**Mobile surgical robot arm on a cart, for implanting flexible electrodes**

**Who and why**
- Neuroscience laboratories implant hair-thin electrode filaments in rodents and primates. By hand this is slow, and vessels get hit.
- We build to order, 20 carts a year.

**Work**
- The array is bought: eight filaments 20 mm long, each ending in a loop, at 1 mm pitch on a 12 × 26 mm film. It stays with the animal.
- Place each filament within 50 µm of its chosen point, up to 4 mm deep, over a 12 × 4 mm field without moving the arm.
- Staff see the site magnified and in depth.
- Site: 750 to 950 mm above the floor, 450 mm in front of the cart's centre. Approach up to 10° off vertical, any direction.
- Hold 2 kg of customers' instruments beside the standard equipment.

**Cart**
- Through an 800 mm doorway; 1,600 mm tall at most when parked; 120 kg at most.
- In use: stands on floors uneven by 8 mm, and doesn't tip under a 100 N level push at 1.4 m.

**Safety and hygiene**
- Stop or power failure: the inserting tool leaves the tissue by itself and the arm holds. Staff can free the animal within a minute, without mains.
- Everything that touches the animal is electrically isolated, changes in five minutes, survives 134 °C steam and sheds no loose pieces.
- Outside wipes clean.

**Interfaces**
- Our separate control cabinet supplies 48 V, 24 V and 12 V DC; nothing higher on the cart.
- Arm ends in ISO 9409-1-50-4-M6.

**Cost**
- €65,000 to build; €12,000 for all tooling.

**Making**
- We have a machine shop and a clean assembly bench. Regular suppliers do plastics moulding, sheet metal, forging, extrusion, printing, castings, micromachining, electronics, welding and coating.

**Design reasoning**

**Two jobs, a factor of four thousand apart**

The cart must bring a tool to a skull anywhere in a 200 mm band of height, then place filaments within 50 µm. One machine can't do both well. With a 19-bit encoder on a joint's output, one count is 12 µrad, or about 10 µm at 0.8 m. That is one joint of several, before any bearing or tube gives. So the arm carries the head to the site and stands still. Three stacked crossed-roller stages in the head, 25 mm each with 0.1 µm scales, do the rest.

A gantry over the table would be stiffer, but it blocks the staff and can't tilt freely. A tilt in any direction, with the head turned as wanted, takes six axes. I could buy a complete arm. However, freeing the animal without mains means driving the joints from a small battery on the cart, so I need access to every drive and brake. I build the arm from bought reducers, motors and brakes.

**Arm and joints**

The upper arm is 420 mm between axes and the forearm 376 mm. The farthest site, tilted, puts the first wrist axis about 660 mm from the shoulder, well inside the 796 mm available.

The head should weigh about 4.5 kg, plus the 2 kg of instruments. At the worst working site, tilted 10° outward, the shoulder holds (6.5 kg × 0.46 m + 4 kg of wrists × 0.42 m + 3.5 kg of forearm × 0.27 m) × 9.81 = 55 N m. A size 25 hollow strain wave reducer is rated at 67 N m. The first wrist holds about 14 N m, and size 17 gives 24. So there are two joint sizes, three of each, which keeps the number of different pieces low.

At 100 to 1, 180°/s at the large joint is 3,000 rpm at the motor. Its back-EMF is 0.13 × 314 = 41 V, under the 48 V supply. At 18 A it gives 2.3 N m, or about 160 N m at the output with 70% efficiency, against a peak of 157. The brake holds 1.6 × 100 = 160 N m.

Each drive is a cartridge that is built and tested on the bench, then slid into a T-shaped housing. The motor housing holds reducer, stator and rear bearing in seats turned in one chucking, because the air gap is only 0.6 mm. A centre tube on the output flange keeps cables off the spinning shaft and carries the output's angle back to the encoder reader.

**Standing still on four feet**

The feet stand on a 488 mm square, so the tipping edge is 244 mm from the centre. At 99 kg plus instruments the weight gives 101 × 9.81 × 0.244 = 242 N m. Less up to 65 N m of overhang, as the upper arm stands to one side, 177 N m are left against the push's 140. The base casting is about 47 kg in iron. In aluminium it would lose some 30 kg, and only about 105 N m would remain, so it would tip. Iron it is. A quarter over the push is still thin for a cart that could fall on someone, so 10.5 kg of steel lie round the column's foot: with their longer screws, 112 × 9.81 × 0.244 − 65 = 203 N m. They are two halves 55 mm thick, held by the column's own eight screws.

Castors carry the cart between rooms, and M18 screws lift it off them for work. Each knob sinks into a milled well, so a foot can go 10 mm below the wheels. The column is a 100 × 4 mm square steel tube between welded plates. The pedestal's skin carries nothing, so it can be thin sheet.

**Getting a filament into the cortex**

A filament can't push itself in, so a 40 µm tungsten-rhenium wire goes through its loop and carries it. Unguided over 20 mm such a wire buckles at about 20.2 × 0.05 N mm² / 20² = 2.5 mN. I therefore run it in a cannula that stops 0.8 mm above the tissue. Over that gap it stands about 0.2 N, even where it is etched to 24 µm. A voice coil drives it, and a spring in that drive pulls it out when power goes. A small turning hook holds the filament to the cannula on the way.

The tray for the film could ride on the stages, but then the needle could never move from loop to loop. It hangs from the head's frame instead, sloping 35°, with the filaments rooted at its lip. A riveted leaf holds the film. Swung aside with forceps, it lets the array slide off.

A single microscope from above would look at the needle's own drive. Two, leaning 31° to either side, see the tip and give depth. The hook stands 2.5 mm from the needle and 45° in front of the microscopes' plane, so it hides the tip from neither.

Needle, hook and guides form one sterile cartridge, and tray and holder another piece. Each goes in from below on two dowels and two screws. Loose M3 screws could fall on the animal at a change, so these are captive: a thread at the hole's mouth keeps each by its thin shank. The threads used at every operation are in stainless shoes. These hang in acetal, while polycarbonate and PEEK insulate the two moving shanks.

**Twenty a year**

Moulds for a dozen covers would use up the tooling money, so shells, pods, joint caps and sleeve are printed in PA12 and painted. That lets me close curved shapes without draft, with walls of mostly 2 to 3 mm. The large housing from solid would start as a block of about 120 × 133 × 143 mm and end mostly as chips. At 60 of each size a year, a sand casting in A356 with one core is the better start. The base and the elbow are cast too: four patterns in all. Joint internals are turned, head plates are laser-cut or milled, and the pedestal cover is rolled sheet.

**Leads**

A 48 V trunk with its data pair runs through the centre tubes from board to board. The head's supply and three camera leads could follow it, but then changing one lead would mean opening the elbow and three wrists. They leave the upper arm into an outside hose of 36 mm. It slides 144 mm out of a lobe on the arm's sleeve as the arm stretches.

A 48 V, 5 A battery supply hangs under the base. Lifting some 25 kg of arm at 20 mm/s takes 5 W and the six brakes 39 W, so most of its 240 W is left for holding current and electronics. A guarded button at the back of the pedestal calls on it.

**Assembly and service**

Castors, feet, column and its steel go on the base, then collar, adapter plate and cover. The arm is built up joint by joint from its foot. The head is built and aligned on its own frame and goes to the arm by two dowels and four screws. Shells come last, then the sterile pieces. The front shell comes off by four screws, once its bead of silicone is cut.

**Check against the brief**

- Doorway: met, about 614 mm wide against 800. Parked height: met, 1,431 mm against 1,600. Mass: 110 kg estimated, steel included, against the 120 allowed; the first cart must be weighed before its steel is cut.
- Uneven floor: met; of the feet's 10 mm, the floor takes 8 and 2 are left to lift the castors. Push: 203 against 140 N m by calculation; as the mass is an estimate, to be tested on the first cart.
- Sites and tilt: reach and torque met by calculation, 55 against 67 N m with the 2 kg on; the hose's slack at the outermost sites is to be tested.
- Customers' instruments: met by calculation. A tongue of the head plate reaches 40 mm out through the rear shell, with four M4 threads. The instruments' centre may lie up to 150 mm from the tool's axis. With them turned outward and the head tilted, the first wrist holds (2 kg × 0.27 m + 4.5 kg × 0.07 m + 4 kg of wrists × 0.07 m) × 9.81 = 11 N m against 24. At the farthest sites the head must face away from the cart; they then hang nearer the shoulder than the 0.46 m taken for it.
- Field: met for the 12 × 4 mm. The needle clears the tray's lip 8 mm in front of its parked place and the stage ends at 12.5, which leaves 4.5 mm of depth; the width is 25 mm. The farthest filament needs 18.2 of its 20 mm at full depth.
- Depth: met, 4.5 mm planned for the 4 asked, within a 15 mm stroke.
- Magnified view: met, two microscopes, each with 20 MP on 28 × 21 mm, or 5.4 µm a pixel. The long side must lie front to back: it then reaches 14 mm from the middle, and the field's far edge is at 12. In depth: they stand 62° apart, too wide for the eyes to merge, so software must work out the depth; to be tested.
- 50 µm, and the filament staying behind as the needle leaves: to be tested in gel.
- Stop and release: spring and brakes are there. Backing out 150 mm at 20 mm/s takes 7.5 s; the whole sequence is to be tested.
- Isolation: met in layout, leakage to be tested. Five-minute change and steam, above all on the bonded joints: to be tested. No loose pieces: the four M3 screws stay in their pieces during a change too, but glue alone holds the cannula, guide tubes, tie, thimble and the collar that keeps the hook from falling out. So this isn't shown until their bonds have stood repeated steam; if one lets go, they must be welded or brazed.
- Wiping: met in layout; paint and the acrylic panels to be tested with disinfectant. Alcohol can craze acrylic; if it does, the panels must be polycarbonate. Vent holes would let fluid in, so the head's shell and pods have none. Glass closes the pods' noses, nitrile rubber sheet the windows round their arms, and a bead of silicone the narrow gaps left round pods, arms, floor, hose plug and head plate. Silicone also fills the four deep screw holes at the back of the pods' arms. An estimated 20 W must then leave through some 0.2 m² of shell, which at 8 W/m²K makes it about 12 K warmer than the room; a test must show that the head stays cool.
- Voltage: met, no rail is over 48 V. Tool flange: met, four M6 on a 50 mm circle, with a 63 mm spigot and a 6 mm pin.
- Cost: not costed, so neither the €65,000 nor the €12,000 for tooling is shown to hold; both need suppliers' prices before release. Printed covers, shared joints, four patterns and bought stages serve it.

Weak spots that stay open: stretched level with the extra 2 kg, the shoulder carries an estimated 125 N m. That is over its rating and under its peak, so the controller must keep the arm folded. This also guards against tipping: stretched, even the steel round the column leaves less than 268 − 125 = 143 N m against the push's 140, as the upper arm stands to one side here too. That limit on reach isn't in the model yet; it must be built in as a safety function. The hose also keeps the joints from their full ranges, and bends at only R45 where it leaves the sleeve; its supplier must confirm that radius for a moving hose, or the sleeve's mouth must be turned toward the bend. The bellows under the head has 3 mm to spare at full travel; if its maker finds that too little, it needs a sixth pleat. The small reducer's lengths are assumed and must be confirmed before its housings are cut.

design.py (build123d, millimetres) builds the pieces and their assembly, and ends with product, the parts list, where each made piece names the folder of its shop programs. Its other words: bodies: what moves as one, the first standing still; joins: how the copies of a body hold; joints: a tree, each at 0 in the pose drawn; flexible: thin and springy; stops: copies that meet at the end of a range; couples: gears, screws, belts and cables; springs: their two ends; cables: drawn only; order: each copy with the way it comes from, and how far; show: about six seconds of the product at work; prop: only held or worked on; slings: cloth or cord fast to two bodies; bends: pressed aside as the other moves; yearly: how many are made in a year; spec: the ratings, loads, sizes and flows of such a product; drives: what moves each axis; tools: tool points with their payload. Part 1 of 4:

FILE: design.py
"""Electrode implanting robot: insertion head, six-axis arm and pedestal on a wheeled base; the control cabinet is left out."""

import math
from collections import defaultdict
from functools import cache
from types import SimpleNamespace

from build123d import *


X, Y, Z = Vector(1, 0, 0), Vector(0, 1, 0), Vector(0, 0, 1)
UP, DOWN = (Align.CENTER, Align.CENTER, Align.MIN), (Align.CENTER, Align.CENTER, Align.MAX)
PITCH = {2: 0.4, 2.5: 0.45, 3: 0.5, 4: 0.7, 5: 0.8, 6: 1, 8: 1.25, 10: 1.5, 18: 2.5}  # ISO metric coarse
CLEAR = {2: 2.4, 2.5: 2.9, 3: 3.4, 4: 4.5, 5: 5.5, 6: 6.6, 8: 9, 10: 11}  # ISO 273, medium
COUNTERBORE = {3: 5.8, 4: 8, 6: 11, 8: 14.5}
TAPPING_D, TAPPING_PILOT = 2.9, 2.3
SLIP, COLLAR_PLAY, BOND = 0.04, 0.1, 0.06  # play on the diameter of a pilot, of a link's collar, and of a bonded seat
BEARING_PLAY, RACE_PLAY, DOWEL_PLAY, TUBE_PLAY = 0.01, 0.04, 0.02, 0.04  # of a floating outer ring, of its balls, of a dowel's free end, and of a centre tube in its bush and its seat
DOWEL_SLOT = 0.5  # the slot for a changeable piece's second dowel is so much longer than it is wide
CAPTIVE_SHANK, CAPTIVE_THREAD, CAPTIVE_LAND = 2.2, 3, 1  # a captive M3 screw's thin shank and short thread, and the thread in its piece that keeps it

# Star base
LEG_UNDER, LEG_BAND, BASE_TOP = 112, 146, 183
LEG_TIP, LEG_HALF, LEG_ROOT, LEG_NOTCH = 394, 56, 50, 137
CROWN_TIP, CROWN_HALF, CROWN_ROOT, CROWN_NOTCH = 372, 28, 48, 112
CROWN_FLAT, CROWN_FOOT = 160, 345  # radii between which the legs' backs slope
BASE_DRAFT = 1.5
BASE_HOLLOW, BASE_ROOF = 214, 160  # square hollow under the middle
CASTOR_AT, CASTOR_WELL, CASTOR_SEAT = 215, (150, 106), 134  # well under each leg
FOOT_AT, FOOT_THREAD = 345, 18
KNOB_WELL, KNOB_FLOOR = 32, 138  # a milled well lets each foot lift its castor off the floor
BACKUP, BACKUP_PLATE, BACKUP_T, BACKUP_SCREWS, BASE_WAY = (150, 120, 40), 156, 3, 140, 25  # back-up supply in the hollow, and the hole for its leads
PAD_D, PAD_RIM, PAD_TOP, PAD_NECK, SOLE_T = 80, 11, 31, 28, 2
STUB_D, STUB_FLOOR, STUB_GROOVE, PAD_PIN_D = 12, 16, 24, 3  # the screw's end in its pad
KNOB_D, KNOB_HUB, KNOB_T, KNOB_FLUTES, KNOB_FLUTE_D = 48, 30, 13, 6, 16
KNOB_UNDER, KNOB_TOP, KNOB_PIN_Z, KNOB_PIN_D, KNOB_SEAT = 148, 195, 160, 4, 174
CASTOR = SimpleNamespace(height=CASTOR_SEAT, wheel=75, tread=50, trail=31, cheek=24, plate=(80, 100), holes=(60, 80), screw=8, length=16)  # EN 12532 plate

# Pedestal
PEDESTAL, PEDESTAL_R, PEDESTAL_LEAN, SKIN = 214, 30, 0.05, 1.5  # width at the base; lean of each face
COVER_FRONT, COVER_SIDE, COVER_KNEE, COVER_RISE = 473, 573, -36, 26  # top edge: in front, behind, and the slope between
COLLAR_UNDER, COLLAR_TOP, COLLAR_WALL, COVER_GAP = 455, 631, 3, 0.8
COVER_SCREWS = [(x, z) for x in (-35, 35) for z in (480, 555)]  # at the back
PEDESTAL_LIGHT = 532
BUTTON_Z, BUTTON_D, BUTTON_DEPTH, BUTTON_TRAVEL = 586, 16, 14, 1.5  # the lift button, at the back
COLUMN, COLUMN_WALL, COLUMN_R = 100, 4, 8  # square steel tube
FOOT_PLATE, FOOT_PLATE_T, TOP_PLATE, TOP_PLATE_T = 207, 12, 145, 14  # the top plate is faced from 15 after welding
BALLAST, BALLAST_T, BALLAST_NOTCH = 196, 55, 112  # steel round the column's foot, against tipping; the notch clears the weld
COLUMN_BOLTS = [(x, y) for a in (-85, 85) for b in (-40, 40) for x, y in ((a, b), (b, a))]
MOUNT_Z, ADAPTER_D, ADAPTER_T, ADAPTER_HUB, ADAPTER_BOLTS, CABLE_HOLE = 632, 156, 18, 128, 76, 30  # adapter plate
COLLAR_CORD, ADAPTER_STEP = 3, 5.3  # an O-ring, squeezed to 2.3, holds the collar down
LIGHT_L, LIGHT_W, LIGHT_T = 86, 6, 5

# Arm foot
ARM_FOOT_D, ARM_FOOT_T, ARM_FOOT_H, ARM_FOOT_PCD, ARM_FOOT_PIN = 165, 20, 58, 142, 71
RIB_AT, RIB_T, RIB_TOP, RIB_FILLET = 30, 6, 52, 5.5
PORT_FACE, PORT_Z, PORT_D, PORT_SCREWS = 59.5, 37, 20, 33
SCALLOP_D, SCALLOP_H, SCALLOP_AT = 40, 20, 74

# Joints. Heights run along the axis from the seam toward the cap
SEAM, LIP, RING_CORD, CAP_SEAM = 0.5, 0.6, 1.5, 11
LARGE = SimpleNamespace(
    name="Large", d=120, wall=4, length=153, rim=143, cap_under=132, cap_round=7, cap_disc=104, cap_pcd=100, rim_bore=92,
    axis=84, branch=62, branch_d=116, collar=104, collar_bore=88, collar_h=11, radial=8, screw=4, radial_length=12,
    skirt=115.1, out=17, seat=38, ledge=46, ledge_t=8, rear_screws=6, rear_length=14, driver_way=8, dowel=(4, 10),
    flange_d=115, flange_t=9, pcd=102, flange_screws=12, body_d=90, body_end=65.5, input_end=71.5,  # hollow strain wave unit 25
    out_d=76, out_pcd=57, out_screws=12, shaft_d=35, shaft_bore=29, input_d=42, input_pcd=35.5,
    stator_d=85, stator_bore=63, stack=73.5, stack_h=13, winding=5.5, stator_rim=2.2, rotor_bore=51,  # frameless motor 85 x 13
    can_d=94, can_floor=94, can_end=102, bearing=(25, 37, 7), inner_ring=28.8, ball=3.5, washer=(36.6, 31, 0.4),  # bearing 6805
    hub_d=24, hub_flat=1, hub_bore=19, tube_d=18, bush=20, brake_d=62, brake_h=16, post_r=36, post_h=30, lead_r=35.5, ring_d=38, ring_bore=22,
    board_d=88, board_flat=34, board_hole=22, plug_r=18, branch_plug=28, poles=3, lead_slot=23, trunk=4.5, motor_lead=4, arm_d=80, arm_wall=4, flare=30, lap=25)
# An 85 joint takes the hat-type unit 17 that is sold with a flange of 80 and a bore of 19; its lengths and bolt circles are assumed
SMALL = SimpleNamespace(
    name="Small", d=85, wall=3.5, length=122, rim=116, cap_under=116, cap_round=4, cap_disc=74, cap_pcd=72, rim_bore=66,
    axis=45.5, branch=44.5, branch_d=82, collar=71, collar_bore=59, collar_h=9, radial=6, screw=3, radial_length=10,
    skirt=80.1, out=14, seat=32, ledge=38, ledge_t=5, rear_screws=4, rear_length=10, driver_way=6.4, dowel=(3, 8),
    flange_d=80, flange_t=7, pcd=72, flange_screws=8, body_d=62, body_end=54, input_end=60,  # hollow strain wave unit 17
    out_d=54, out_pcd=40, out_screws=8, shaft_d=24, shaft_bore=19, input_d=32, input_pcd=25.5,
    stator_d=60, stator_bore=43, stack=60.5, stack_h=10, winding=4.5, stator_rim=1.8, rotor_bore=33,  # frameless motor 60 x 10
    can_d=65, can_floor=77, can_end=83, bearing=(17, 26, 5), inner_ring=19.9, ball=2.4, washer=(25.6, 21.4, 0.3),  # bearing 6803
    hub_d=16.5, hub_flat=0.7, hub_bore=12.8, tube_d=12, bush=10, brake_d=48, brake_h=12, post_r=28, post_h=25, lead_r=26, ring_d=26, ring_bore=15,
    board_d=64, board_flat=24, board_hole=16, plug_r=13, branch_plug=20, poles=2, lead_slot=15, trunk=3.5, motor_lead=3, arm_d=62, arm_wall=3, flare=26, lap=20)
RATIO, AIR_GAP, MOTOR_SLOTS, MOTOR_POLES = 100, 0.6, 18, 20
INPUT_SCREWS, POST_ANGLE, BRAKE_ANGLE, READER_ANGLE, READER_SCREWS = 6, 60, 30, 120, 10
THROAT_WEB = 2  # left between the skirt's bore and the floor of the branch's throat
THREAD_DEPTH, FLOOR_STEP = 1.5, 1  # the reducers' threads in diameters; the recess under the output screws' heads
LEAD_SLOT, LEAD_ANGLE, BRAKE_LEAD_ANGLE, BEND = 5, 225, 325, 3.3  # the slot passes the motor's plug, which has j.poles contacts a phase; BEND: a cable's radius in diameters
RING_H, RING_OVER, RING_GAP, RING_LIP = 2.5, 1, 0.7, 0.8  # the motor's encoder ring stands over the brake, and the output's ring over that
TUBE_HUB, TUBE_HUB_WALL, TUBE_STOP, NOSE_RELIEF, CABLE_EDGE = 10, 2.5, 1, 1.5, 0.8  # the centre tube's seat reaches into the wave generator; its mouth is rounded for the cables
WASHER_H, BOARD_T, BAND_T, HEAD_SINK = 1.4, 1.6, 1.2, 0.4

UPPER_ARM, FOREARM, ELBOW_OFFSET, WRIST_TO_FLANGE = 420, 376, 50, 98
UPPER_LEAN, FORE_RISE = 21, 30  # degrees back from upright, and up from level
SLEEVE_D, SLEEVE_FROM, SLEEVE_L, SLEEVE_WALL, LOBE_D, LOBE_AT, LOBE_BLEND, HOSE_D = 89, 113, 192, 2.5, 43, 71, 25, 36
GROMMET_D, GROMMET_BORE, ARM_GROMMET_GROOVE, CUFF_D, SLEEVE_END = 16, 12.5, 5.5, 39.5, 8
HOSE_TAIL, HOSE_STOP, HOSE_PLAY, HOSE_BEND = 32, (37.6, 8), 0.4, 110  # the hose's end lies low in the lobe, and slides out 144 until its stop ring meets the cuff
ARM_BORING, ARM_BOND, ARM_PIN_D, ARM_PIN_L = 0.5, 0.15, 4, 8  # the tubes' ends are bored out, bonded, and pinned on the far side
ELBOW_END, ELBOW_WALL = 95, 4.5
ELBOW_ROWS = [(-59, -5, 59, -5), (-56, -28, 59.5, -9), (-40, -58, 61, -12.5), (-7, -79, 66, -16), (45, -84, 77, -18),
              (ELBOW_END, -81, ELBOW_END, -19)]  # x and z of the outer, then the inner end of each round section
TOOL_PCD, TOOL_SPIGOT, TOOL_SPIGOT_H, TOOL_RECESS, TOOL_RECESS_H, TOOL_PIN, TOOL_FLOOR = 50, 63, 6.5, 31.5, 6.2, 6, 18  # ISO 9409-1-50-4-M6

# Head, from the middle of the tool flange's face. Rows: station, half width, low, high, low corner, high corner
HEAD_FRONT, HEAD_SPLIT, HEAD_BACK, BELLY, SHELL = -196, -62, 64, -183, 3
FRONT_ROWS = [(HEAD_FRONT, 43, -207, 18, 24, 10), (-193, 49, -210, 23, 27, 15), (-186, 52, -211, 28, 28, 19), (-170, 52, -209, 37, 28, 23),
              (-158, 52, -198, 44, 27, 26), (-146, 52, -185, 51, 26, 28), (-124, 52, BELLY, 62, 26, 30), (-95, 52, BELLY, 66, 26, 30),
              (-74, 52, BELLY, 63, 26, 30), (HEAD_SPLIT, 52, BELLY, 50, 26, 30)]
REAR_ROWS = [(HEAD_SPLIT, 52, BELLY, 0, 26, 12), (-22, 52, BELLY, 0, 26, 12), (12, 52, BELLY, 0, 19, 12), (29, 52, -172, 0, 17, 12),
             (41, 52, -145, 0, 17, 12), (52, 52, -133, 0, 17, 12), (61, 50, -127, -1, 16, 11), (HEAD_BACK, 46, -122, -3, 13, 9)]
POD_ROWS = [(90, 14, -16, 16, 11, 11), (112, 16.5, -21, 21, 13, 13), (160, 19, -28, 28, 14, 14), (215, 20.5, -33, 33, 12, 12), (284, 20.5, -33, 33, 10, 10)]
NEEDLE_Y, FOCUS_Z, POD_TILT, POD_WALL, POD_CAP, POD_TAIL = -70, -250, 31, 2.5, 17, 52
ARM_Z, ARM_H, ARM_Y, ARM_ROOT, ARM_BLEND, ARM_PEGS, PEG_D = -38, 37, (-102, -64), 47, 8, (66, 88), 8
SIDE_WINDOW = (-112, -68, -17)  # front, low, high
BELLY_SLOT, LAMP_WINDOW = (60, -91, 15), (-44, -143)  # slot: width, front, back; window: front, top
POD_GAP, POD_PANE, SIGHT_WAY = 1, 1.5, 60  # each pod's notch goes on along the line of sight to this station
FLOOR_GAP, FLOOR_WALL, FLOOR_LIP, FLOOR_SCREWS, FLOOR_SCREW_Y = 0.3, 1.5, 2, 24, -10  # the floor in the slot
BELLOWS_REACH, BELLOWS_T, PLEAT, PLEATS = 13, 0.5, 5.5, 5  # from the floor to the cartridge's shoe
PANE, PANE_Y, PANE_T, PANE_LEDGE = (52, 24), -112, 2, 1.5  # the overview camera and the lamps look out here
PANEL_W, PANEL_H, PANEL_R, PANEL_T, PANEL_Z, HEAD_LIGHT = 76, 77, 22, 2, -165, -69
HOSE_PORT, SOCKET_D, SOCKET_H, SOCKET_SCREWS, PLUG_THREAD = (28, -85), 30, 10.5, 38, 27  # in the left side
PLUG_KNEE, PLUG_L, PLUG_BEND, PLUG_TURN = 34, 34, 45, -111  # the plug's elbow points up and forward
PLATE_W, PLATE_T, PLATE_TAIL, PLATE_STEP, SHELL_SCREWS, SHELL_SCREW_Z = 64, 12, 59, 4, 36, -8  # head plate
TONGUE, TONGUE_HOLES, TONGUE_AT = (24, 104, 6), (14, 24), 84  # its width, end and thickness; it takes the customers' instruments behind the rear shell
FRAME_T, FRAME_TAIL, FRAME_WINDOW, FRAME_WINDOW_Y = 8, 58, (40, 44), -52  # the head is built and aligned on this frame
FRAME_SCREWS, FRAME_PINS = [(side * x, y) for x, y in ((26, -82), (12, 52)) for side in (-1, 1)], [(26, -68), (-26, 24)]
SIDE_T, SIDE_STRIP, SIDE_SCREWS, SIDE_KNEE, SIDE_HEEL = 6, (39, 57), (43, 53), -68, -95  # side plates, which pass behind the stages
BRIDGE_Y, BRIDGE_Z, BRIDGE_SCREWS, SIDE_SHIN = (-18, 15), (-174, -162), (-12, 11), (9, -140)
LUG_T, LUG_SCREWS, LUG_Y = 4, 48, -56  # the front shell's lug on the head plate
SPINE_Y, SPINE_T, SPINE_W, SPINE_SCREWS, SPINE_PINS, BELLY_SCREWS, EAR_H = -91, 8, 52, 40, 20, 28, 20  # backbone
CLAMP_AT, CLAMP_L, CLAMP_W, CLAMP_SCREWS, CLAMP_PIN, LENS_D, CAMERA = 243, 16, 30, 18, (3.5, 4.5), 26, 29  # C-mount camera
STAGE, STAGE_H, STAGE_HOLES, STAGE_TRAVEL, STAGE_FLOOR = 50, 19, (40, 16), 25, 3.5
Z_STAGE, BRACKET_T, CARRIAGE_T = (9, -14, -106), 8, 6
CARRIAGE_TOP, CARRIAGE_WAIST, CARRIAGE_KNEE, CARRIAGE_UNDER, CARRIAGE_W = -50, -120, -144, -158, 32
NEEDLE_MOTOR_Z, NEEDLE_MOTOR_HOLES, NEEDLE_STROKE, OVERTRAVEL, HOLDER_Z, HOLDER_X, HOLDER_NOSE = -116, (22, 44), 15, 1, -112, (-4, -8.5), 3
PINCHER_AT, PINCHER_ANGLE = 2.5, -45  # from the needle: in front of the microscopes' plane, so that it hides nothing from them
PINCHER_Z, PINCHER_HOLES, PINCHER_STROKE, PINCHER_MOTOR = -66, 22, 4, (8, 36)
SPINDLE_Z, SPINDLE_DEPTH, SHANK_FLAT, SHANK_PLAY, MAGNET, MAGNET_SEAT = -90, 3, 0.2, 0.02, 2, 2.1
SEAT_Z, SEAT_H, SEAT_W, SEAT_FRONT, SEAT_SCREWS, SEAT_WINDOW = -153, 10, 28, -76, 20, 8  # the cartridge's seat
SHOE_W, SHOE_Y, SHOE_T, SHOE_SCREWS, SHOE_SCREW_Y, SHOE_WINDOW = 26, (-75.5, -42), 4, 18, -56, 9  # steel under the seat takes the cartridge's screws and dowels
CARTRIDGE_W, CARTRIDGE_Y, CARTRIDGE_H, CARTRIDGE_SCREWS, CARTRIDGE_PINS = 25, (-75, -61), 10, 19, (14, -64)  # dowels behind the screws take it one way round
THIMBLE_D, THIMBLE_BORE, THIMBLE_MOUTH, THIMBLE_TOP, THIMBLE_ROOF, THIMBLE_SUNK = 6.6, 5, 3.3, -132.5, 1, 3  # keeps needle and pincher in the cartridge
SHANK_COLLAR, PARK = (2, 1.5), 1  # out of the head, each collar rises so far to the thimble's roof
SPRING_WIRE, SPRING_D, SPRING_COILS, SPRING_FREE = 0.1, 1.6, 40, 38  # 0.06 N as fitted and 0.16 N at full stroke
GUIDE_D, GUIDE_BORE, GUIDE_SEAT, GUIDE_END, ROD_D, TIE = 1.2, 0.7, 1.25, -234, 0.6, (3, 6)
NOSE_D, NOSE_BORE, NOSE_L, NOSE_Z, WIRE_D, WIRE_PROUD = 0.2, 0.05, 4, -244, 0.04, 0.2  # the cannula's nose and the needle's wire
HOOK_D, HOOK_L, HOOK_Z, HOOK_SET = 0.05, 3.8, -240.5, 4  # shut, the hook aims so many degrees past the needle, which takes up its shank's play and springs it on the nose
FOOT_BAR_T, FOOT_BAR_Y, FOOT_BAR_Z, PROBE_Y, PROBE_TIP = 6, (1, 9), (-243, -237), -14, -223
FLANGE, FLANGE_SCREWS, FLANGE_PINS, HOLDER_SHOE, HOLDER_SHOE_SCREWS = (34, 14, 4), 25, (16, 4), (50, 14, 5), 42  # the holder's flange, and the steel under the bridge that takes it
TRAY_Y, TRAY_Z, TRAY_SLOPE, TRAY_W, TRAY_L, TRAY_T = -75, -249, 35, 15, 28, 2.5  # measured from the top edge of its lip
TRAY_SEAT, TRAY_EAR, TRAY_GROOVE = (16, 27), (-14, 19), (10, 3, 0.8)  # up the slope
CLIP_AT, CLIP_TAIL, CLIP_LEAF, CLIP_W, CLIP_HUB, CLIP_T, LEVER_T, RIVET_D, STOP_D = (-10.5, 25), 8, 12, 4, 6, 0.2, 1, 2, 2
FILM, FILM_WINDOW, FILM_PAD, FILM_T, FILM_CORNER, FILM_PLAY = (12, 26), (9, 2.5), (5, 3), 0.2, 2.2, 0.05  # widths and lengths
LOOPS, LOOP_PITCH, LOOP_OVER, FILAMENT = 8, 1, 0.4, 20  # the filaments are rooted at the lip and lie up the slope; their loops overhang the film's window
TISSUE_Z, HOVER, DEPTH = -255.5, 0.8, 4.5  # the cortex lies 4.5 under the tray; the nose stops just over it, and the needle goes in so deep
SITE_X, SITE_TILT, SITE_AT = -1, 14, 90.5  # the site sensor looks at the cortex beside the nose
HEAD_BOARD, HEAD_BOARD_HOLES, HEAD_BOARD_Z, HEAD_BOARD_POST, LAMP_SOCKET = (88, 72), (40, 46), -48, 10, 28
HEAD_SOCKETS = {"fine y": (35, 30), "fine x": (-36, -7), "supply": (-35, -14.5), "fine z": (-36, -22), "needle": (-36, -29.5),
                "pincher turn": (36, -7), "pincher lift": (36, -14.5), "site": (36, -22), "probe": (36, -29.5)}  # on the board's back
OVERVIEW_Y, OVERVIEW_Z, OVERVIEW_TILT, OVERVIEW_SCREWS, WEDGE_FLOOR, LAMP_X, LAMP_Z, LAMP_TILT = -126, -125, 28, 20, 5, 19, -156, 25

UPPER = Vector(0, math.sin(math.radians(UPPER_LEAN)), math.cos(math.radians(UPPER_LEAN)))
FORE = Vector(0, -math.cos(math.radians(FORE_RISE)), math.sin(math.radians(FORE_RISE)))
ADAPTER_Z = MOUNT_Z - ADAPTER_T
COLUMN_Z, COLUMN_TOP = BASE_TOP + FOOT_PLATE_T, ADAPTER_Z - TOP_PLATE_T
UPPER_TUBE = UPPER_ARM - 2 * (LARGE.branch + LARGE.flare)
FORE_TUBE = FOREARM - ELBOW_END - SMALL.branch - SMALL.flare
FRAME_UNDER = -PLATE_T - FRAME_T
BRACKET_Z = FRAME_UNDER - 2 * STAGE_H
CARRIAGE_BACK = Z_STAGE[1] - STAGE_H
CARRIAGE_FACE = CARRIAGE_BACK - CARRIAGE_T
SEAT_UNDER, SEAT_TOP = SEAT_Z - SEAT_H / 2, SEAT_Z + SEAT_H / 2
CARTRIDGE_TOP = SEAT_UNDER - SHOE_T
SPRING_SEAT, COLLAR_Z = CARTRIDGE_TOP - THIMBLE_SUNK, THIMBLE_TOP - THIMBLE_ROOF - PARK - SHANK_COLLAR[1]
FLANGE_TOP = BRIDGE_Z[0] - HOLDER_SHOE[2]
NEEDLE_TIP = NOSE_Z - WIRE_PROUD
RIVET_GRIP = TRAY_T + CLIP_T + LEVER_T


# Sketches and features that many pieces share

def frame(origin, z, x):
    return Plane(origin, x_dir=x, z_dir=z).location


def ring(radius, count, start=0, z=0):
    """Places on a bolt circle, looking along +z."""
    return [Rot(0, 0, start + 360 * k / count) * Pos(radius, 0, z) for k in range(count)]


def spokes(radius, count, z):
    """Places round a collar, looking outward."""
    return [place * Rot(0, 90, 0) for place in ring(radius, count, 180 / count, z)]


def grid(width, depth, z=0):
    return [Pos(x * width / 2, y * depth / 2, z) for x in (-1, 1) for y in (-1, 1)]


FLIP = Rot(180, 0, 0)


def outline(*corners, plane=Plane.XY):
    """A face through corners (x, y). A third number rounds its corner, or chamfers it if it is negative."""
    points = [corner[:2] for corner in corners]
    turning = sum(a[0] * b[1] - a[1] * b[0] for a, b in zip(points, points[1:] + points[:1]))
    face = Face(Wire.make_polygon(points if turning > 0 else points[::-1]))
    for x, y, size in (corner for corner in corners if len(corner) > 2):
        vertex = face.vertices().sort_by_distance((x, y, 0))[0]
        face = face.fillet_2d(size, [vertex]) if size > 0 else face.chamfer_2d(-size, -size, [vertex])
    return plane * face


def turn(*corners, mode=Mode.ADD):
    """Revolves corners (radius, height) about z."""
    revolve(outline(*corners, plane=Plane.XZ), Axis.Z, mode=mode)


def disc(d, low, high, mode=Mode.ADD):
    with Locations((0, 0, low)):
        Cylinder(d / 2, high - low, align=UP, mode=mode)


def block(xs, ys, zs, mode=Mode.ADD):
    with Locations((sum(xs) / 2, sum(ys) / 2, sum(zs) / 2)):
        Box(*(abs(b - a) for a, b in (xs, ys, zs)), mode=mode)


def bore(places, d, depth):
    """Holes that go in against each place's z."""
    with Locations(*places):
        Cylinder(d / 2, depth, align=DOWN, mode=Mode.SUBTRACT)


def tapped(places, size, depth):
    """Blind threads, drilled two pitches deeper."""
    bore(places, size, depth)
    bore(places, size - PITCH[size], depth + 2 * PITCH[size])


def captive_holes(places, depth):
    """Clear holes for M3, but for a thread at the far end, which keeps a captive screw."""
    bore(places, CLEAR[3], depth - CAPTIVE_LAND)
    bore(places, 3, depth)


def counterbored(places, size, depth, sunk):
    bore(places, CLEAR[size], depth)
    bore(places, COUNTERBORE[size], sunk)


def countersunk(places, size, depth):
    """Seats for ISO 10642 heads, which lie just under a round face."""
    r, mouth = CLEAR[size] / 2, 1.12 * size + HEAD_SINK
    with BuildPart(mode=Mode.PRIVATE) as cutter:
        turn((0, 0.3), (mouth + 0.3, 0.3), (r, r - mouth), (r, -depth), (0, -depth))
    add([place * cutter.part for place in places], mode=Mode.SUBTRACT)


def even(rows, count):
    """Rows at even steps, on curves that pass through the given ones and never overshoot them."""
    steps = [math.hypot(b[0] - a[0], max(abs(v - u) for u, v in zip(a[1:4], b[1:4]))) for a, b in zip(rows, rows[1:])]
    rates = [[(v - u) / h for u, v in zip(a, b)] for a, b, h in zip(rows, rows[1:], steps)]
    slopes = [rates[0], *([2 * p * q / (p + q) if p * q > 0 else 0 for p, q in zip(a, b)] for a, b in zip(rates, rates[1:])), rates[-1]]
    out = []
    for i in range(count):
        s, k = i * sum(steps) / (count - 1), 0
        while k < len(steps) - 1 and s > steps[k]:
            s, k = s - steps[k], k + 1
        t, h = s / steps[k], steps[k]
        out.append([(1 + 2 * t) * (1 - t) ** 2 * a + t * (1 - t) ** 2 * h * p + t * t * (3 - 2 * t) * b + t * t * (t - 1) * h * q
                    for a, b, p, q in zip(rows[k], rows[k + 1], slopes[k], slopes[k + 1])])
    return out


def section(station, half, low, high, r_low, r_high, plane):
    return outline((-half, low, r_low), (half, low, r_low), (half, high, r_high), (-half, high, r_high), plane=plane.offset(station))


def flowing(rows, plane, count=20):
    """A smooth body through rounded sections along the plane's z."""
    return Solid.make_loft([section(*row, plane).outer_wire() for row in even(rows, count)])


def hollow(rows, wall, first, last):
    """The rows of the room inside a body, from station first to station last."""
    out = []
    for k, (station, half, low, high, r_low, r_high) in enumerate(rows):
        a, b = rows[max(k - 1, 0)], rows[min(k + 1, len(rows) - 1)]
        thick = [wall * min(math.hypot(1, (b[i] - a[i]) / (b[0] - a[0])), 1.7) for i in (1, 2, 3)]
        out.append((station, half - thick[0], low + thick[1], high - thick[2], r_low - wall, r_high - wall))
    return [(first, *out[0][1:]), *(row for row in out[1:-1] if first + 1 < row[0] < last - 1), (last, *out[-1][1:])]


def rounded(width, depth, radius, z):
    return section(z, width / 2, -depth / 2, depth / 2, radius, radius, Plane.XY)


def swept_edge(width, depth, radius, front, side, knee, rise, lean=0):
    """Cuts the top edge of a sheet skin: low in front, rising round the corners and up the sides to the knee. Sizes at the front edge's height."""
    x, y, over = width / 2 - radius, radius - depth / 2, side + 20
    block((-x, x), (y - 2 * radius, y), (front, over), Mode.SUBTRACT)
    extrude(outline((y, front + rise), (knee, side, radius), (depth, side), (depth, over), (y, over), plane=Plane.YZ), width, both=True, mode=Mode.SUBTRACT)
    for hand in (-1, 1):
        ribs = []
        for angle in range(0, 91, 15):
            out = Vector(hand * math.sin(math.radians(angle)), -math.cos(math.radians(angle)), 0)
            low, hub = front + rise * (angle / 90) ** 2.4, Vector(hand * x, y, 0)
            ribs.append(Wire.make_polygon([hub + out * r + Z * z for r, z in ((radius / 3, low), (1.4 * radius, low), (1.4 * radius, over), (radius / 3, over))]))
        add(Solid.make_loft(ribs), mode=Mode.SUBTRACT)


def slots(plane, size, places, depth, rotation=0):
    with BuildSketch(plane) as cut:
        with Locations(*places):
            SlotOverall(*size, rotation=rotation)
    extrude(cut.sketch, depth, both=True, mode=Mode.SUBTRACT)


def dowel_seats(places, d, depth):
    """A round hole for the first dowel, and for the second a slot along their line."""
    bore(places[:1], d + DOWEL_PLAY, depth)
    slots(Plane(places[1]), (d + DOWEL_PLAY + DOWEL_SLOT, d + DOWEL_PLAY), [(0, 0)], depth)


def light_slot(place):
    slots(Plane(place), (LIGHT_L + 0.5, LIGHT_W + 0.24), [(0, 0)], LIGHT_T, 90)  # filed to fit when the print is sanded


# Base and pedestal

LEGS = [Rot(0, 0, 45 + 90 * k) for k in range(4)]


def star(tip, half, root, notch, tip_r, z):
    """The base's plan: four tapering legs with a straight notch between them."""
    along, across = (notch + root) / math.sqrt(2), (notch - root) / math.sqrt(2)
    leg = [(along, -across, 15), (tip, -half, tip_r), (tip, half, tip_r), (along, across, 15)]
    return outline(*[(*tuple((place * Pos(x, y)).position)[:2], r) for place in LEGS for x, y, r in leg], plane=Plane.XY.offset(z))


@cache
def star_body():
    """The base as it is cast, without the hollows underneath."""
    lean = (LEG_BAND - LEG_UNDER) * math.tan(math.radians(BASE_DRAFT))
    with BuildPart() as body:
        loft([star(LEG_TIP + lean, LEG_HALF + lean, LEG_ROOT, LEG_NOTCH + lean, 30, LEG_UNDER), star(LEG_TIP, LEG_HALF, LEG_ROOT, LEG_NOTCH, 30, LEG_BAND),
              star(CROWN_TIP, CROWN_HALF, CROWN_ROOT, CROWN_NOTCH, 12, BASE_TOP + 3)], ruled=True)
        turn((0, LEG_UNDER - 1), (420, LEG_UNDER - 1), (420, LEG_BAND + 1), (CROWN_FOOT - 22, LEG_BAND + 1, 60), (CROWN_FLAT - 15, BASE_TOP + 3), (0, BASE_TOP + 3), mode=Mode.INTERSECT)
    return body.part


def base_well(size, radius, roof):
    """A drafted hollow that is open below."""
    with BuildPart() as well:
        extrude(rounded(*size, radius, LEG_UNDER - 1), roof - LEG_UNDER + 1, taper=4)
        fillet(well.edges().group_by(Axis.Z)[-1], 3)
    return well.part


def castor_seat():
    return rounded(CASTOR.plate[0] + 4, CASTOR.plate[1] + 1, 8.5, CASTOR_SEAT)


def backup_holes(z):
    return grid(BACKUP_SCREWS, BACKUP_SCREWS, z)


def make_star_base():
    with BuildPart() as base:
        add(star_body())
        split(bisect_by=Plane.XY.offset(BASE_TOP), keep=Keep.BOTTOM)
        add(base_well((BASE_HOLLOW, BASE_HOLLOW), 45, BASE_ROOF), mode=Mode.SUBTRACT)
        for leg in LEGS:
            add(leg * Pos(CASTOR_AT, 0) * base_well(CASTOR_WELL, 14, CASTOR_SEAT - 2), mode=Mode.SUBTRACT)
            extrude(leg * Pos(CASTOR_AT, 0) * castor_seat(), -4, mode=Mode.SUBTRACT)
        tapped([leg * Pos(CASTOR_AT, 0, CASTOR_SEAT) * hole * FLIP for leg in LEGS for hole in grid(*CASTOR.holes)], CASTOR.screw, 15)
        bore([leg * Pos(FOOT_AT, 0, BASE_TOP) for leg in LEGS], FOOT_THREAD, BASE_TOP)
        bore([leg * Pos(FOOT_AT, 0, BASE_TOP) for leg in LEGS], KNOB_WELL, BASE_TOP - KNOB_FLOOR)
        tapped([Pos(x, y, BASE_TOP) for x, y in COLUMN_BOLTS], 10, 17)
        bore(backup_holes(BASE_TOP), 6, BASE_TOP - BASE_ROOF)
        bore([Pos(0, 0, BASE_TOP)], BASE_WAY, BASE_TOP - BASE_ROOF)
    return base.part


def make_backup_supply():
    """It hangs by its plate, and its sockets face up through the base."""
    width, depth, height = BACKUP
    with BuildPart() as supply:
        extrude(rounded(BACKUP_PLATE, BACKUP_PLATE, 8, 0), -BACKUP_T)
        extrude(rounded(width, depth, 6, 0), -height)
        disc(BASE_WAY - 3, 0, 8)
        bore(backup_holes(0), CLEAR[6], BACKUP_T)
    return supply.part


def make_levelling_screw():
    r, stub, low, high = FOOT_THREAD / 2, STUB_D / 2 - 0.05, STUB_GROOVE - PAD_PIN_D / 2 - 0.3, STUB_GROOVE + PAD_PIN_D / 2 + 0.3
    with BuildPart() as screw:
        turn((0, STUB_FLOOR), (stub, STUB_FLOOR, -0.8), (stub, low), (stub - 1.5, low), (stub - 1.5, high), (stub, high),
             (stub, PAD_TOP + 1), (r, PAD_TOP + 1, -1.6), (r, KNOB_UNDER, -1.6), (stub, KNOB_UNDER), (stub, KNOB_SEAT - 2, -0.8), (0, KNOB_SEAT - 2))
        bore([frame((r, 0, KNOB_PIN_Z), X, Y)], KNOB_PIN_D, 2 * r)
    return screw.part


def flute_places():
    return ring(KNOB_D / 2 + KNOB_FLUTE_D / 2 - 3, KNOB_FLUTES, z=KNOB_TOP)


def make_knob():
    under = KNOB_TOP - KNOB_T
    with BuildPart() as knob:
        turn((STUB_D / 2, KNOB_UNDER, -0.5), (KNOB_HUB / 2, KNOB_UNDER, -1), (KNOB_HUB / 2, under, 3), (KNOB_D / 2, under, 2), (KNOB_D / 2, KNOB_TOP, 2), (0, KNOB_TOP), (0, KNOB_SEAT), (STUB_D / 2, KNOB_SEAT))
        bore(flute_places(), KNOB_FLUTE_D, KNOB_T)
        bore([frame((KNOB_HUB / 2, 0, KNOB_PIN_Z), X, Y)], KNOB_PIN_D, KNOB_HUB)
    return knob.part


def make_pad():
    with BuildPart() as pad:
        turn((0, SOLE_T), (PAD_D / 2, SOLE_T, -0.5), (PAD_D / 2, PAD_RIM, 2), (PAD_NECK / 2, PAD_TOP - 3, 2), (PAD_NECK / 2 - 2, PAD_TOP), (STUB_D / 2, PAD_TOP, -0.5), (STUB_D / 2, STUB_FLOOR), (0, STUB_FLOOR))
        bore([frame((PAD_D / 2, 0, STUB_GROOVE), X, Y)], PAD_PIN_D, PAD_D / 2)  # a pin runs in the screw's groove
    return pad.part


def make_pad_sole():
    with BuildPart() as sole:
        disc(PAD_D - 2, 0, SOLE_T)
    return sole.part


def make_castor_plate(c=CASTOR):
    with BuildPart() as plate:
        extrude(rounded(*c.plate, 9, 0), -4)
        bore(grid(*c.holes), CLEAR[c.screw], 4)
        turn((0, -4), (c.cheek - 1, -4), (c.cheek - 1, -10.4), (5, -10.4), (5, -14.6), (9, -14.6), (9, -17.5), (0, -17.5))  # raceway and kingpin
    return plate.part


def make_castor_fork(c=CASTOR):
    axle, half, sheet, top = c.wheel / 2 - c.height, c.tread / 2 + 3.5, 4, -10.5
    with BuildPart() as fork:
        with BuildSketch(Plane.XZ.offset(-half - sheet)):
            with Locations((c.trail, axle)):
                Circle(c.cheek)
            with Locations((0, top)):
                Rectangle(2 * c.cheek + 4, sheet, align=(Align.CENTER, Align.MAX))
            make_hull()
        extrude(amount=2 * (half + sheet))
        block((-c.wheel, c.wheel), (-half, half), (-c.height, top - sheet), Mode.SUBTRACT)
        bore([Pos(0, 0, top)], 10.2, sheet)
        with Locations(frame((c.trail, 0, axle), Y, X)):
            Cylinder(5, 2 * (half + sheet))
            for side in (-1, 1):
                with Locations((0, 0, side * (half + sheet + 3))):
                    Cylinder(9, 6)  # heads of the axle
        for end in (0, -1):
            fillet(fork.edges().group_by(Axis.Y)[end], 4.5)
    return fork.part


def make_castor_wheel(c=CASTOR):
    r, half = c.wheel / 2, c.tread / 2
    with BuildPart() as wheel:
        turn((5.1, -half - 3.4), (9, -half - 3.4), (9, 3 - half), (0.7 * r, 3 - half), (0.7 * r, -half), (r, -half, 7),
             (r, half, 7), (0.7 * r, half), (0.7 * r, half - 3), (9, half - 3), (9, half + 3.4), (5.1, half + 3.4))
    return wheel.part


def make_column_foot_plate():
    with BuildPart() as plate:
        extrude(rounded(FOOT_PLATE, FOOT_PLATE, PEDESTAL_R - 2, 0), FOOT_PLATE_T)
        bore([Pos(x, y, FOOT_PLATE_T) for x, y in COLUMN_BOLTS], CLEAR[10] + 1, FOOT_PLATE_T)
        bore([Pos(0, 0, FOOT_PLATE_T)], COLUMN - 30, FOOT_PLATE_T)
    return plate.part


def make_ballast():
    """The front half; the column's screws go through it."""
    half, notch = BALLAST / 2, BALLAST_NOTCH / 2
    with BuildPart() as steel:
        extrude(outline((-half, -0.5), (-half, -half, PEDESTAL_R - 2), (half, -half, PEDESTAL_R - 2), (half, -0.5), (notch, -0.5), (notch, -notch, 5), (-notch, -notch, 5), (-notch, -0.5)), BALLAST_T)
        bore([Pos(x, y, BALLAST_T) for x, y in COLUMN_BOLTS if y < 0], CLEAR[10] + 1, BALLAST_T)
    return steel.part


def column_holes(z):
    """For the leads of the light and of the lift button."""
    return [frame((0, side * COLUMN / 2, z), Y * side, X) for side in (-1, 1)]


def make_column_tube():
    inner = COLUMN - 2 * COLUMN_WALL
    with BuildPart() as tube:
        extrude(rounded(COLUMN, COLUMN, COLUMN_R, 0), COLUMN_TOP - COLUMN_Z)
        extrude(rounded(inner, inner, COLUMN_R - COLUMN_WALL, 0), COLUMN_TOP - COLUMN_Z, mode=Mode.SUBTRACT)
        bore(column_holes(PEDESTAL_LIGHT - COLUMN_Z), GROMMET_D, COLUMN_WALL)
    return tube.part


def make_grommet(groove):
    """Its flange lies on z = 0, and its barb catches behind the wall."""
    r, hole = GROMMET_D / 2, GROMMET_BORE / 2
    with BuildPart() as grommet:
        turn((hole, 1.5, 0.6), (r + 2, 1.5, 0.6), (r + 2, 0), (r - 0.05, 0), (r - 0.05, -groove), (r + 0.5, -groove), (r - 0.5, -groove - 1.5), (hole, -groove - 1.5, 0.5))
    return grommet.part


def make_column_top_plate():
    with BuildPart() as plate:
        extrude(rounded(TOP_PLATE, TOP_PLATE, PEDESTAL_R, 0), TOP_PLATE_T)
        bore([Pos(0, 0, TOP_PLATE_T)], CABLE_HOLE, TOP_PLATE_T)
        bore(grid(ADAPTER_BOLTS, ADAPTER_BOLTS, TOP_PLATE_T), 8, TOP_PLATE_T)
    return plate.part


def pedestal_section(z, inset=0):
    width = PEDESTAL - 2 * (PEDESTAL_LEAN * (z - BASE_TOP) + inset)
    return rounded(width, width, PEDESTAL_R - inset, z)


def on_pedestal(x, z, side, inset=0):
    """A place on the front (side -1) or back (1) face of the pedestal, looking out."""
    return frame((x, side * (PEDESTAL / 2 - PEDESTAL_LEAN * (z - BASE_TOP)), z), Vector(0, side, PEDESTAL_LEAN), X * -side) * Pos(0, 0, -inset)


BUTTON = on_pedestal(0, BUTTON_Z, 1, SKIN + COVER_GAP)


def make_pedestal_cover():
    width = PEDESTAL - 2 * PEDESTAL_LEAN * (COVER_FRONT - BASE_TOP)
    with BuildPart() as cover:
        loft([pedestal_section(BASE_TOP), pedestal_section(COVER_SIDE + 10)])
        loft([pedestal_section(BASE_TOP - 1, SKIN), pedestal_section(COVER_SIDE + 11, SKIN)], mode=Mode.SUBTRACT)
        swept_edge(width, width, PEDESTAL_R, COVER_FRONT, COVER_SIDE, COVER_KNEE, COVER_RISE)
        bore([on_pedestal(x, z, 1, -1) for x, z in COVER_SCREWS], CLEAR[3], SKIN + 2)
    return cover.part


def make_pedestal_collar():
    outside, floor = SKIN + COVER_GAP, ADAPTER_Z + COLLAR_WALL
    with BuildPart() as collar:
        loft([pedestal_section(COLLAR_UNDER, outside), pedestal_section(COLLAR_TOP, outside)])
        fillet(collar.edges().group_by(Axis.Z)[-1], 3)
        loft([pedestal_section(COLLAR_UNDER - 1, outside + COLLAR_WALL), pedestal_section(ADAPTER_Z, outside + COLLAR_WALL)], mode=Mode.SUBTRACT)
        disc(ADAPTER_D + 1, floor, COLLAR_TOP, Mode.SUBTRACT)  # the O-ring lies on this floor
        disc(ADAPTER_HUB + 0.6, ADAPTER_Z, floor, Mode.SUBTRACT)
        with Locations(*[on_pedestal(x, z, 1, SKIN) for x, z in COVER_SCREWS]):
            Cylinder(4.5, 10, align=DOWN)
        bore([on_pedestal(x, z, 1) for x, z in COVER_SCREWS], TAPPING_PILOT, 13)
        light_slot(on_pedestal(0, PEDESTAL_LIGHT, -1, outside))
        bore([BUTTON * Pos(0, 0, 1)], BUTTON_D + 0.2, COLLAR_WALL + 2)
    return collar.part


def make_lift_button():
    """Its bezel guards the cap, and its slit barrel snaps behind the collar's wall."""
    r, wall = BUTTON_D / 2, COLLAR_WALL + 0.05
    with BuildPart() as button:
        turn((r - 2, 2), (r + 1.5, 2, -0.8), (r + 1.5, 0), (r, 0), (r, -wall), (r + 0.5, -wall), (r - 0.3, -wall - 3), (r - 0.3, -BUTTON_DEPTH), (0, -BUTTON_DEPTH),
             (0, -3 - BUTTON_TRAVEL), (r - 2, -3 - BUTTON_TRAVEL))
    return button.part


def make_lift_button_cap():
    with BuildPart() as cap:
        turn((0, -3), (BUTTON_D / 2 - 2.1, -3), (BUTTON_D / 2 - 2.1, 1.5, 0.5), (0, 1.5))
    return cap.part


def make_adapter_plate():
    pilot = (LARGE.collar_bore - COLLAR_PLAY) / 2
    with BuildPart() as plate:
        turn((CABLE_HOLE / 2, 0, -0.5), (ADAPTER_HUB / 2, 0, -1), (ADAPTER_HUB / 2, ADAPTER_STEP), (ADAPTER_D / 2, ADAPTER_STEP, -0.5), (ADAPTER_D / 2, ADAPTER_T, -0.5),
             (pilot, ADAPTER_T), (pilot, ADAPTER_T + 3, -0.8), (CABLE_HOLE / 2, ADAPTER_T + 3, -0.5))
        counterbored(grid(ADAPTER_BOLTS, ADAPTER_BOLTS, ADAPTER_T), 8, ADAPTER_T, 8.5)
        bore(ring(ARM_FOOT_PCD / 2, 4, 45, ADAPTER_T), 8, ADAPTER_T)
        bore([Pos(0, ARM_FOOT_PIN, ADAPTER_T)], 6, ADAPTER_T)
    return plate.part


def make_collar_ring():
    with BuildPart() as seal:
        Torus((ADAPTER_HUB + COLLAR_CORD) / 2, COLLAR_CORD / 2)
    return seal.part


def make_light_guide():
    with BuildPart() as guide:
        with BuildSketch():
            SlotOverall(LIGHT_L, LIGHT_W, rotation=90)
        extrude(amount=-LIGHT_T)
    return guide.part


def make_led_bar():
    with BuildPart() as bar:
        Box(LIGHT_W - 1, LIGHT_L - 6, 2.5, align=DOWN)
        block((-2.5, 2.5), (-5, 5), (-6, -2.5))  # socket
    return bar.part


# Arm

def branch(j):
    """The shoulder of a housing's collar, which takes the next joint or tube."""
    return frame((j.branch, 0, j.axis), X, Z)


def collar_holes(j):
    return spokes(j.collar / 2 + 0.5, j.radial, j.collar_h / 2)


def socket_holes(j):
    return spokes(j.skirt / 2 - 0.35, j.radial, j.collar_h / 2)


def collar_corners(j):
    """A collar's profile, from its bore over its end to its shoulder."""
    r = (j.collar - COLLAR_PLAY) / 2
    return [(j.collar_bore / 2, j.collar_h, -0.5), (r, j.collar_h, -0.5), (r, 0)]


def rear_holes(j, z):
    return ring(j.pcd / 2, j.rear_screws, 180 / j.rear_screws, z)


def flange_holes(j, z):
    return ring(j.pcd / 2, j.flange_screws, 180 / j.flange_screws, z)


def clocking_hole(j):
    """The dowel between a cartridge and its housing's ledge."""
    return Pos(-j.pcd / 2, 0, j.ledge)


def bearing_seat(j):
    return j.can_end - WASHER_H - j.bearing[2]


def ring_seat(j, output):
    """The underside of the motor's or the output's encoder ring."""
    return j.can_end + j.brake_h + RING_OVER + output * (RING_H + RING_GAP)


def arm_bore(j):
    return j.arm_d - 2 * j.arm_wall + ARM_BORING


def arm_pin(j, z):
    return frame((-j.arm_d / 2, 0, z), -X, Y)


def output_holes(j, z):
    return ring(j.out_pcd / 2, j.out_screws, 0, z)


def input_holes(j, z):
    return ring(j.input_pcd / 2, INPUT_SCREWS, 0, z)


def cap_holes(j, z):
    return ring(j.cap_pcd / 2, 3, 0, z)


def post_holes(j, z):
    return ring(j.post_r, 3, POST_ANGLE, z)


def brake_holes(j, z):
    return ring(j.post_r, 3, BRAKE_ANGLE, z)


def reader_place(j):
    return Rot(0, 0, READER_ANGLE) * Pos(j.ring_d / 2 + 0.5, 0, j.can_end + j.brake_h)


def reader_holes(z):
    return [Pos(5.5, side * READER_SCREWS / 2, z) for side in (-1, 1)]


def sockets(j):
    """The mouths of a driver board's sockets, on its underside's plane and looking out. The trunk's two are on top."""
    coil = ring(j.lead_r, 1, LEAD_ANGLE)[0].position
    return {"centre": frame((-j.plug_r, 0, 0), X, Y), "branch": frame((j.branch_plug, 0, 0), X, Y),
            "motor": frame(coil + X * 3.5 * j.motor_lead, -X, Y),
            "encoder": Rot(0, 0, READER_ANGLE) * frame((j.ring_d / 2 + 6, -11, 0), Y, X),
            "brake": Rot(0, 0, BRAKE_LEAD_ANGLE) * Pos(j.brake_d / 2 - 2, 0) * FLIP}


def port_place(side):
    return frame((side * PORT_FACE, 0, PORT_Z), X * side, Y * side)


def port_holes(z=0):
    return [Pos(side * PORT_SCREWS / 2, 0, z) for side in (-1, 1)]


def arm_foot_profile():
    j, r = LARGE, ARM_FOOT_D / 2
    collar = [(x, z + ARM_FOOT_H, *rest) for x, z, *rest in collar_corners(j)]
    return outline(*collar, (j.d / 2, ARM_FOOT_H, -0.5), (j.d / 2, RIB_TOP), (r - 2, ARM_FOOT_T), (r, ARM_FOOT_T - 2), (r, 0, -0.5), (j.collar_bore / 2, 0, -0.8), plane=Plane.XZ)


def make_arm_foot():
    j, reach = LARGE, ARM_FOOT_D
    with BuildPart() as foot:
        revolve(arm_foot_profile(), Axis.Z)
        with BuildSketch(Plane.XY.offset(ARM_FOOT_T)) as bays:
            Circle(reach * 0.6)
            Circle(j.d / 2, mode=Mode.SUBTRACT)
            for angle in (0, 90):
                with Locations(Rot(0, 0, angle) * Pos(RIB_AT, 0), Rot(0, 0, angle) * Pos(-RIB_AT, 0)):
                    Rectangle(RIB_T, 2 * reach, mode=Mode.SUBTRACT)
            Rectangle(2 * PORT_FACE, 2 * RIB_AT, mode=Mode.SUBTRACT)
            with Locations((PORT_FACE + 5, 0), (-PORT_FACE - 5, 0)):
                Rectangle(10, 2 * RIB_AT - RIB_T)
            fillet([v for v in bays.vertices() if math.hypot(v.X, v.Y) < reach * 0.45], RIB_FILLET)
        extrude(amount=ARM_FOOT_H - ARM_FOOT_T, mode=Mode.SUBTRACT)
        bore([Pos(0, side * SCALLOP_AT, ARM_FOOT_T + SCALLOP_H) for side in (-1, 1)], SCALLOP_D, SCALLOP_H)
        counterbored(ring(ARM_FOOT_PCD / 2, 4, 45, ARM_FOOT_T), 8, ARM_FOOT_T, 8.5)
        bore([Pos(0, ARM_FOOT_PIN, 0) * FLIP], 6.1, 10)
        bore([Pos(0, 0, ARM_FOOT_H) * hole for hole in collar_holes(j)], j.screw, 10)
        for side in (-1, 1):
            bore([port_place(side)], PORT_D, 20)
            tapped([port_place(side) * hole for hole in port_holes()], 3, 8)
    return foot.part


def make_connector():
    """Rectangular bulkhead housing with its locking lever, for power, brakes, bus and the head's harness."""
    with BuildPart() as socket:
        extrude(rounded(42, 30, 3, 0), 4)
        extrude(rounded(26, 26, 4, 4), 32)
        extrude(rounded(20, 20, 2, 36), -12, mode=Mode.SUBTRACT)
        disc(PORT_D - 2, -6, 0)
        for side in (-1, 1):
            block((-17, 17), (side * 13, side * 15), (14, 22))
            block((-3, 3), (side * 13, side * 15), (22, 44))
            block((-17, 17), (side * 12, side * 15), (40, 44))
        block((9, 13), (-15, 15), (40, 44))
        bore(port_holes(4), CLEAR[3], 4)
    return socket.part


def make_pendant_port():
    """Service socket under its lid."""
    with BuildPart() as port:
        extrude(rounded(42, 33, 3, 0), 20)
        chamfer(port.edges().group_by(Axis.Z)[-1], 1)
        disc(PORT_D - 2, -6, 0)
        counterbored(port_holes(20), 3, 20, 16)
    return port.part

def housing_body(j):
    """The outside of a housing's barrel and branch."""
    r, neck = j.d / 2, j.d / 2 - 3
    end = [(r, j.cap_under - 1.5), (neck, j.cap_under - 0.5), (neck, j.rim)] if j.cap_under < j.rim else [(r, j.rim)]
    with BuildPart() as body:
        turn((0, SEAM), (r, SEAM), *end, (0, j.rim))
        with Locations(branch(j)):
            Cylinder(j.branch_d / 2, j.branch, align=DOWN)
    return body.part


def housing_room(j, stock=0):
    """The cored room of a housing between its ledge and its rim, with the branch."""
    r, shelf = j.d / 2 - j.wall, j.ledge + j.ledge_t
    ledge, under = j.can_d / 2 + 0.5 - stock, j.cap_under - 4 if j.cap_under < j.rim else j.rim - 8
    with BuildPart() as room:
        with Locations(branch(j) * Pos(0, 0, -j.wall - 0.5)):
            Cylinder(j.branch_d / 2 - j.wall, j.branch - j.wall - 0.5, align=DOWN)
            Cylinder(j.collar_bore / 2, j.skirt / 2 + THROAT_WEB - (j.branch - j.wall - 0.5), align=UP)
            Cylinder(j.collar_bore / 2 - stock, j.wall, align=UP)
        block((-j.d, j.d), (-j.d, j.d), (0, shelf), Mode.SUBTRACT)
        block((-j.d, j.d), (-j.d, j.d), (under, j.length), Mode.SUBTRACT)
        turn((0, 0), (ledge, 0), (ledge, shelf), (r, shelf), (r, under), (j.rim_bore / 2, under), (j.rim_bore / 2, j.length), (0, j.length))
        with Locations(branch(j) * Pos(0, 0, j.collar_h + 2)):
            Cylinder(j.collar_bore / 2 - stock, j.collar_h + 2 + j.branch - j.skirt / 2 - THROAT_WEB - stock, align=DOWN)
    return room.part


def joint_housing(j):
    with BuildPart() as housing:
        add(housing_body(j))
        revolve(outline(*collar_corners(j), (j.collar_bore / 2, 0), plane=Plane(branch(j) * Plane.XZ.location)), Axis(branch(j).position, X))
        add(housing_room(j), mode=Mode.SUBTRACT)
        turn((0, 0), (j.skirt / 2 + 1, 0), (j.skirt / 2, 1), (j.skirt / 2, j.ledge), (0, j.ledge), mode=Mode.SUBTRACT)
        bore(rear_holes(j, j.rim), j.driver_way, j.rim - j.ledge - j.ledge_t + 0.5)  # the driver's way, and the heads' seats
        bore(rear_holes(j, j.rim), CLEAR[j.screw], j.rim - j.ledge)
        bore([clocking_hole(j) * FLIP], j.dowel[0] + DOWEL_PLAY, j.ledge_t)
        bore(cap_holes(j, j.rim), 2.5, j.rim - min(j.cap_under - 4, j.rim - 8))
        bore([branch(j) * hole for hole in collar_holes(j)], j.screw, (j.collar - j.collar_bore) / 2 + 1.5)
    return housing.part


def joint_cap(j):
    r, top, skirt, seam = j.d / 2, j.length - 0.6, j.d / 2 - 2.4, j.length - CAP_SEAM
    edge = [(skirt, j.rim), (skirt, j.cap_under), (r, j.cap_under), (r, seam - 0.5), (r - 0.5, seam), (r, seam + 0.5)] if j.cap_under < j.rim else [(r, j.rim)]
    with BuildPart() as cap:
        turn((0, top - 2), (j.rim_bore / 2, top - 2), (j.rim_bore / 2, j.rim), *edge, (r, j.length, j.cap_round), (j.cap_disc / 2, j.length), (j.cap_disc / 2 - 0.6, top), (0, top))
        if j.cap_under < j.rim:
            with Locations(branch(j) * Pos(0, 0, 1)):
                Cylinder(j.branch_d / 2 + 0.6, j.branch, align=DOWN, mode=Mode.SUBTRACT)
        bore(cap_holes(j, j.length), CLEAR[2.5], j.length - j.rim)
        bore(cap_holes(j, j.length), 5, j.length - j.rim - 2.5)
    return cap.part


def output_flange(j):
    r, tube, top, floor = j.skirt / 2 - 0.35, j.tube_d / 2, j.out + LIP, j.collar_h + FLOOR_STEP
    groove, hub, relief = (j.collar_h + top) / 2, tube + TUBE_HUB_WALL, j.out - NOSE_RELIEF
    with BuildPart() as flange:
        turn((tube - 1, floor, CABLE_EDGE), (j.collar_bore / 2, floor), (j.collar_bore / 2, j.collar_h), (j.collar / 2, j.collar_h), (j.collar / 2, SEAM, -0.5), (r, SEAM, -0.3), (r, groove - 1), (r - 0.95, groove - 1), (r - 0.95, groove + 1), (r, groove + 1),
             (r, top, -0.5), ((j.out_d + SLIP) / 2, top), ((j.out_d + SLIP) / 2, j.out), (j.shaft_d / 2 + 1, j.out), (j.shaft_d / 2 + 1, relief),
             (hub, relief), (hub, j.out + TUBE_HUB, -0.5), (tube, j.out + TUBE_HUB, -0.5), (tube, floor + TUBE_STOP), (tube - 1, floor + TUBE_STOP))
        bore(output_holes(j, top), CLEAR[j.screw], top)
        countersunk(socket_holes(j), j.screw, 8)
    return flange.part


def seam_ring(j):
    with BuildPart() as seal:
        with Locations((0, 0, (j.collar_h + j.out + LIP) / 2)):
            Torus(j.skirt / 2 - 0.65, RING_CORD / 2)
    return seal.part


def reducer_case(j):
    with BuildPart() as case:
        turn((j.out_d / 2 + 0.45, j.out + 1), (j.body_d / 2, j.out + 1, -0.8), (j.body_d / 2, j.seat - j.flange_t), (j.flange_d / 2, j.seat - j.flange_t, -0.5), (j.flange_d / 2, j.seat, -0.5),
             (j.body_d / 2, j.seat), (j.body_d / 2, j.body_end, -0.8), (j.shaft_d / 2 + 0.45, j.body_end), (j.shaft_d / 2 + 0.45, j.seat - 2), (j.out_d / 2 + 0.45, j.seat - 2))
        bore(flange_holes(j, j.seat), CLEAR[j.screw], j.flange_t)
    return case.part


def reducer_output(j):
    with BuildPart() as output:
        turn((j.shaft_d / 2 + 0.45, j.out), (j.out_d / 2, j.out, -0.3), (j.out_d / 2, j.seat - 2.3, -0.5), (j.shaft_d / 2 + 0.45, j.seat - 2.3))
        bore([hole * FLIP for hole in output_holes(j, j.out)], j.screw, THREAD_DEPTH * j.screw)
    return output.part


def wave_generator(j):
    with BuildPart() as shaft:
        turn((j.shaft_bore / 2, j.out - 1), (j.shaft_d / 2, j.out - 1, -0.5), (j.shaft_d / 2, j.body_end + 0.4), (j.input_d / 2, j.body_end + 0.4), (j.input_d / 2, j.input_end), (j.shaft_bore / 2, j.input_end))
        bore(input_holes(j, j.input_end), 3, THREAD_DEPTH * 3)
    return shaft.part


def motor_housing(j):
    """The reducer locates the rotor, so the rear bearing floats in a plain bore."""
    race, stator = (j.bearing[1] + BEARING_PLAY) / 2, (j.stator_d + BOND) / 2
    shoulder, body, top = j.stator_d / 2 - j.stator_rim + 1, (j.body_d + SLIP) / 2, j.stack + j.stack_h
    with BuildPart() as can:
        turn((body, j.seat, -0.5), (j.flange_d / 2, j.seat, -0.5), (j.flange_d / 2, j.ledge, -0.5), (j.can_d / 2, j.ledge), (j.can_d / 2, j.can_end, -0.8), (race, j.can_end),
             (race, j.can_floor, -0.4), (shoulder, j.can_floor), (shoulder, top), (stator, top), (stator, j.body_end + 0.5, -0.4), (body, j.body_end + 0.5))
        bore(flange_holes(j, j.ledge) + rear_holes(j, j.ledge), j.screw, j.ledge - j.seat)
        bore([clocking_hole(j)], j.dowel[0], j.ledge - j.seat)
        bore(post_holes(j, j.can_end) + brake_holes(j, j.can_end), 3, j.can_end - j.can_floor + 0.5)
        slots(Plane(Rot(0, 0, LEAD_ANGLE) * Pos(0, 0, j.can_end)), (j.lead_slot, LEAD_SLOT), [(j.lead_r, 0)], j.can_end - j.can_floor, 90)
    return can.part


def stator(j):
    top, outer, inner = j.stack + j.stack_h, j.stator_d / 2 - j.stator_rim, j.stator_bore / 2 + 1.3
    with BuildPart() as core:
        turn((j.stator_bore / 2, j.stack), (inner, j.stack), (inner, j.stack - j.winding, -1.4), (outer, j.stack - j.winding, -1.4), (outer, j.stack), (j.stator_d / 2, j.stack),
             (j.stator_d / 2, top), (outer, top), (outer, top + j.winding, -1.4), (inner, top + j.winding, -1.4), (inner, top), (j.stator_bore / 2, top))
        for z in (j.stack - j.winding, top + j.winding):
            with Locations(*ring((outer + inner) / 2, MOTOR_SLOTS, 180 / MOTOR_SLOTS, z)):
                Box(outer - inner + 2, 1, 1.5 * j.winding, mode=Mode.SUBTRACT)  # between the coils
    return core.part


def rotor(j):
    r = j.stator_bore / 2 - AIR_GAP
    with BuildPart() as magnets:
        disc(2 * r, j.stack - 2, j.stack + j.stack_h + 2)
        disc(j.rotor_bore, j.stack - 2, j.stack + j.stack_h + 2, Mode.SUBTRACT)
        with Locations(*ring(r, MOTOR_POLES, 0, j.stack + j.stack_h / 2)):
            Box(4, 0.5, j.stack_h + 4, mode=Mode.SUBTRACT)  # between the magnets
    return magnets.part
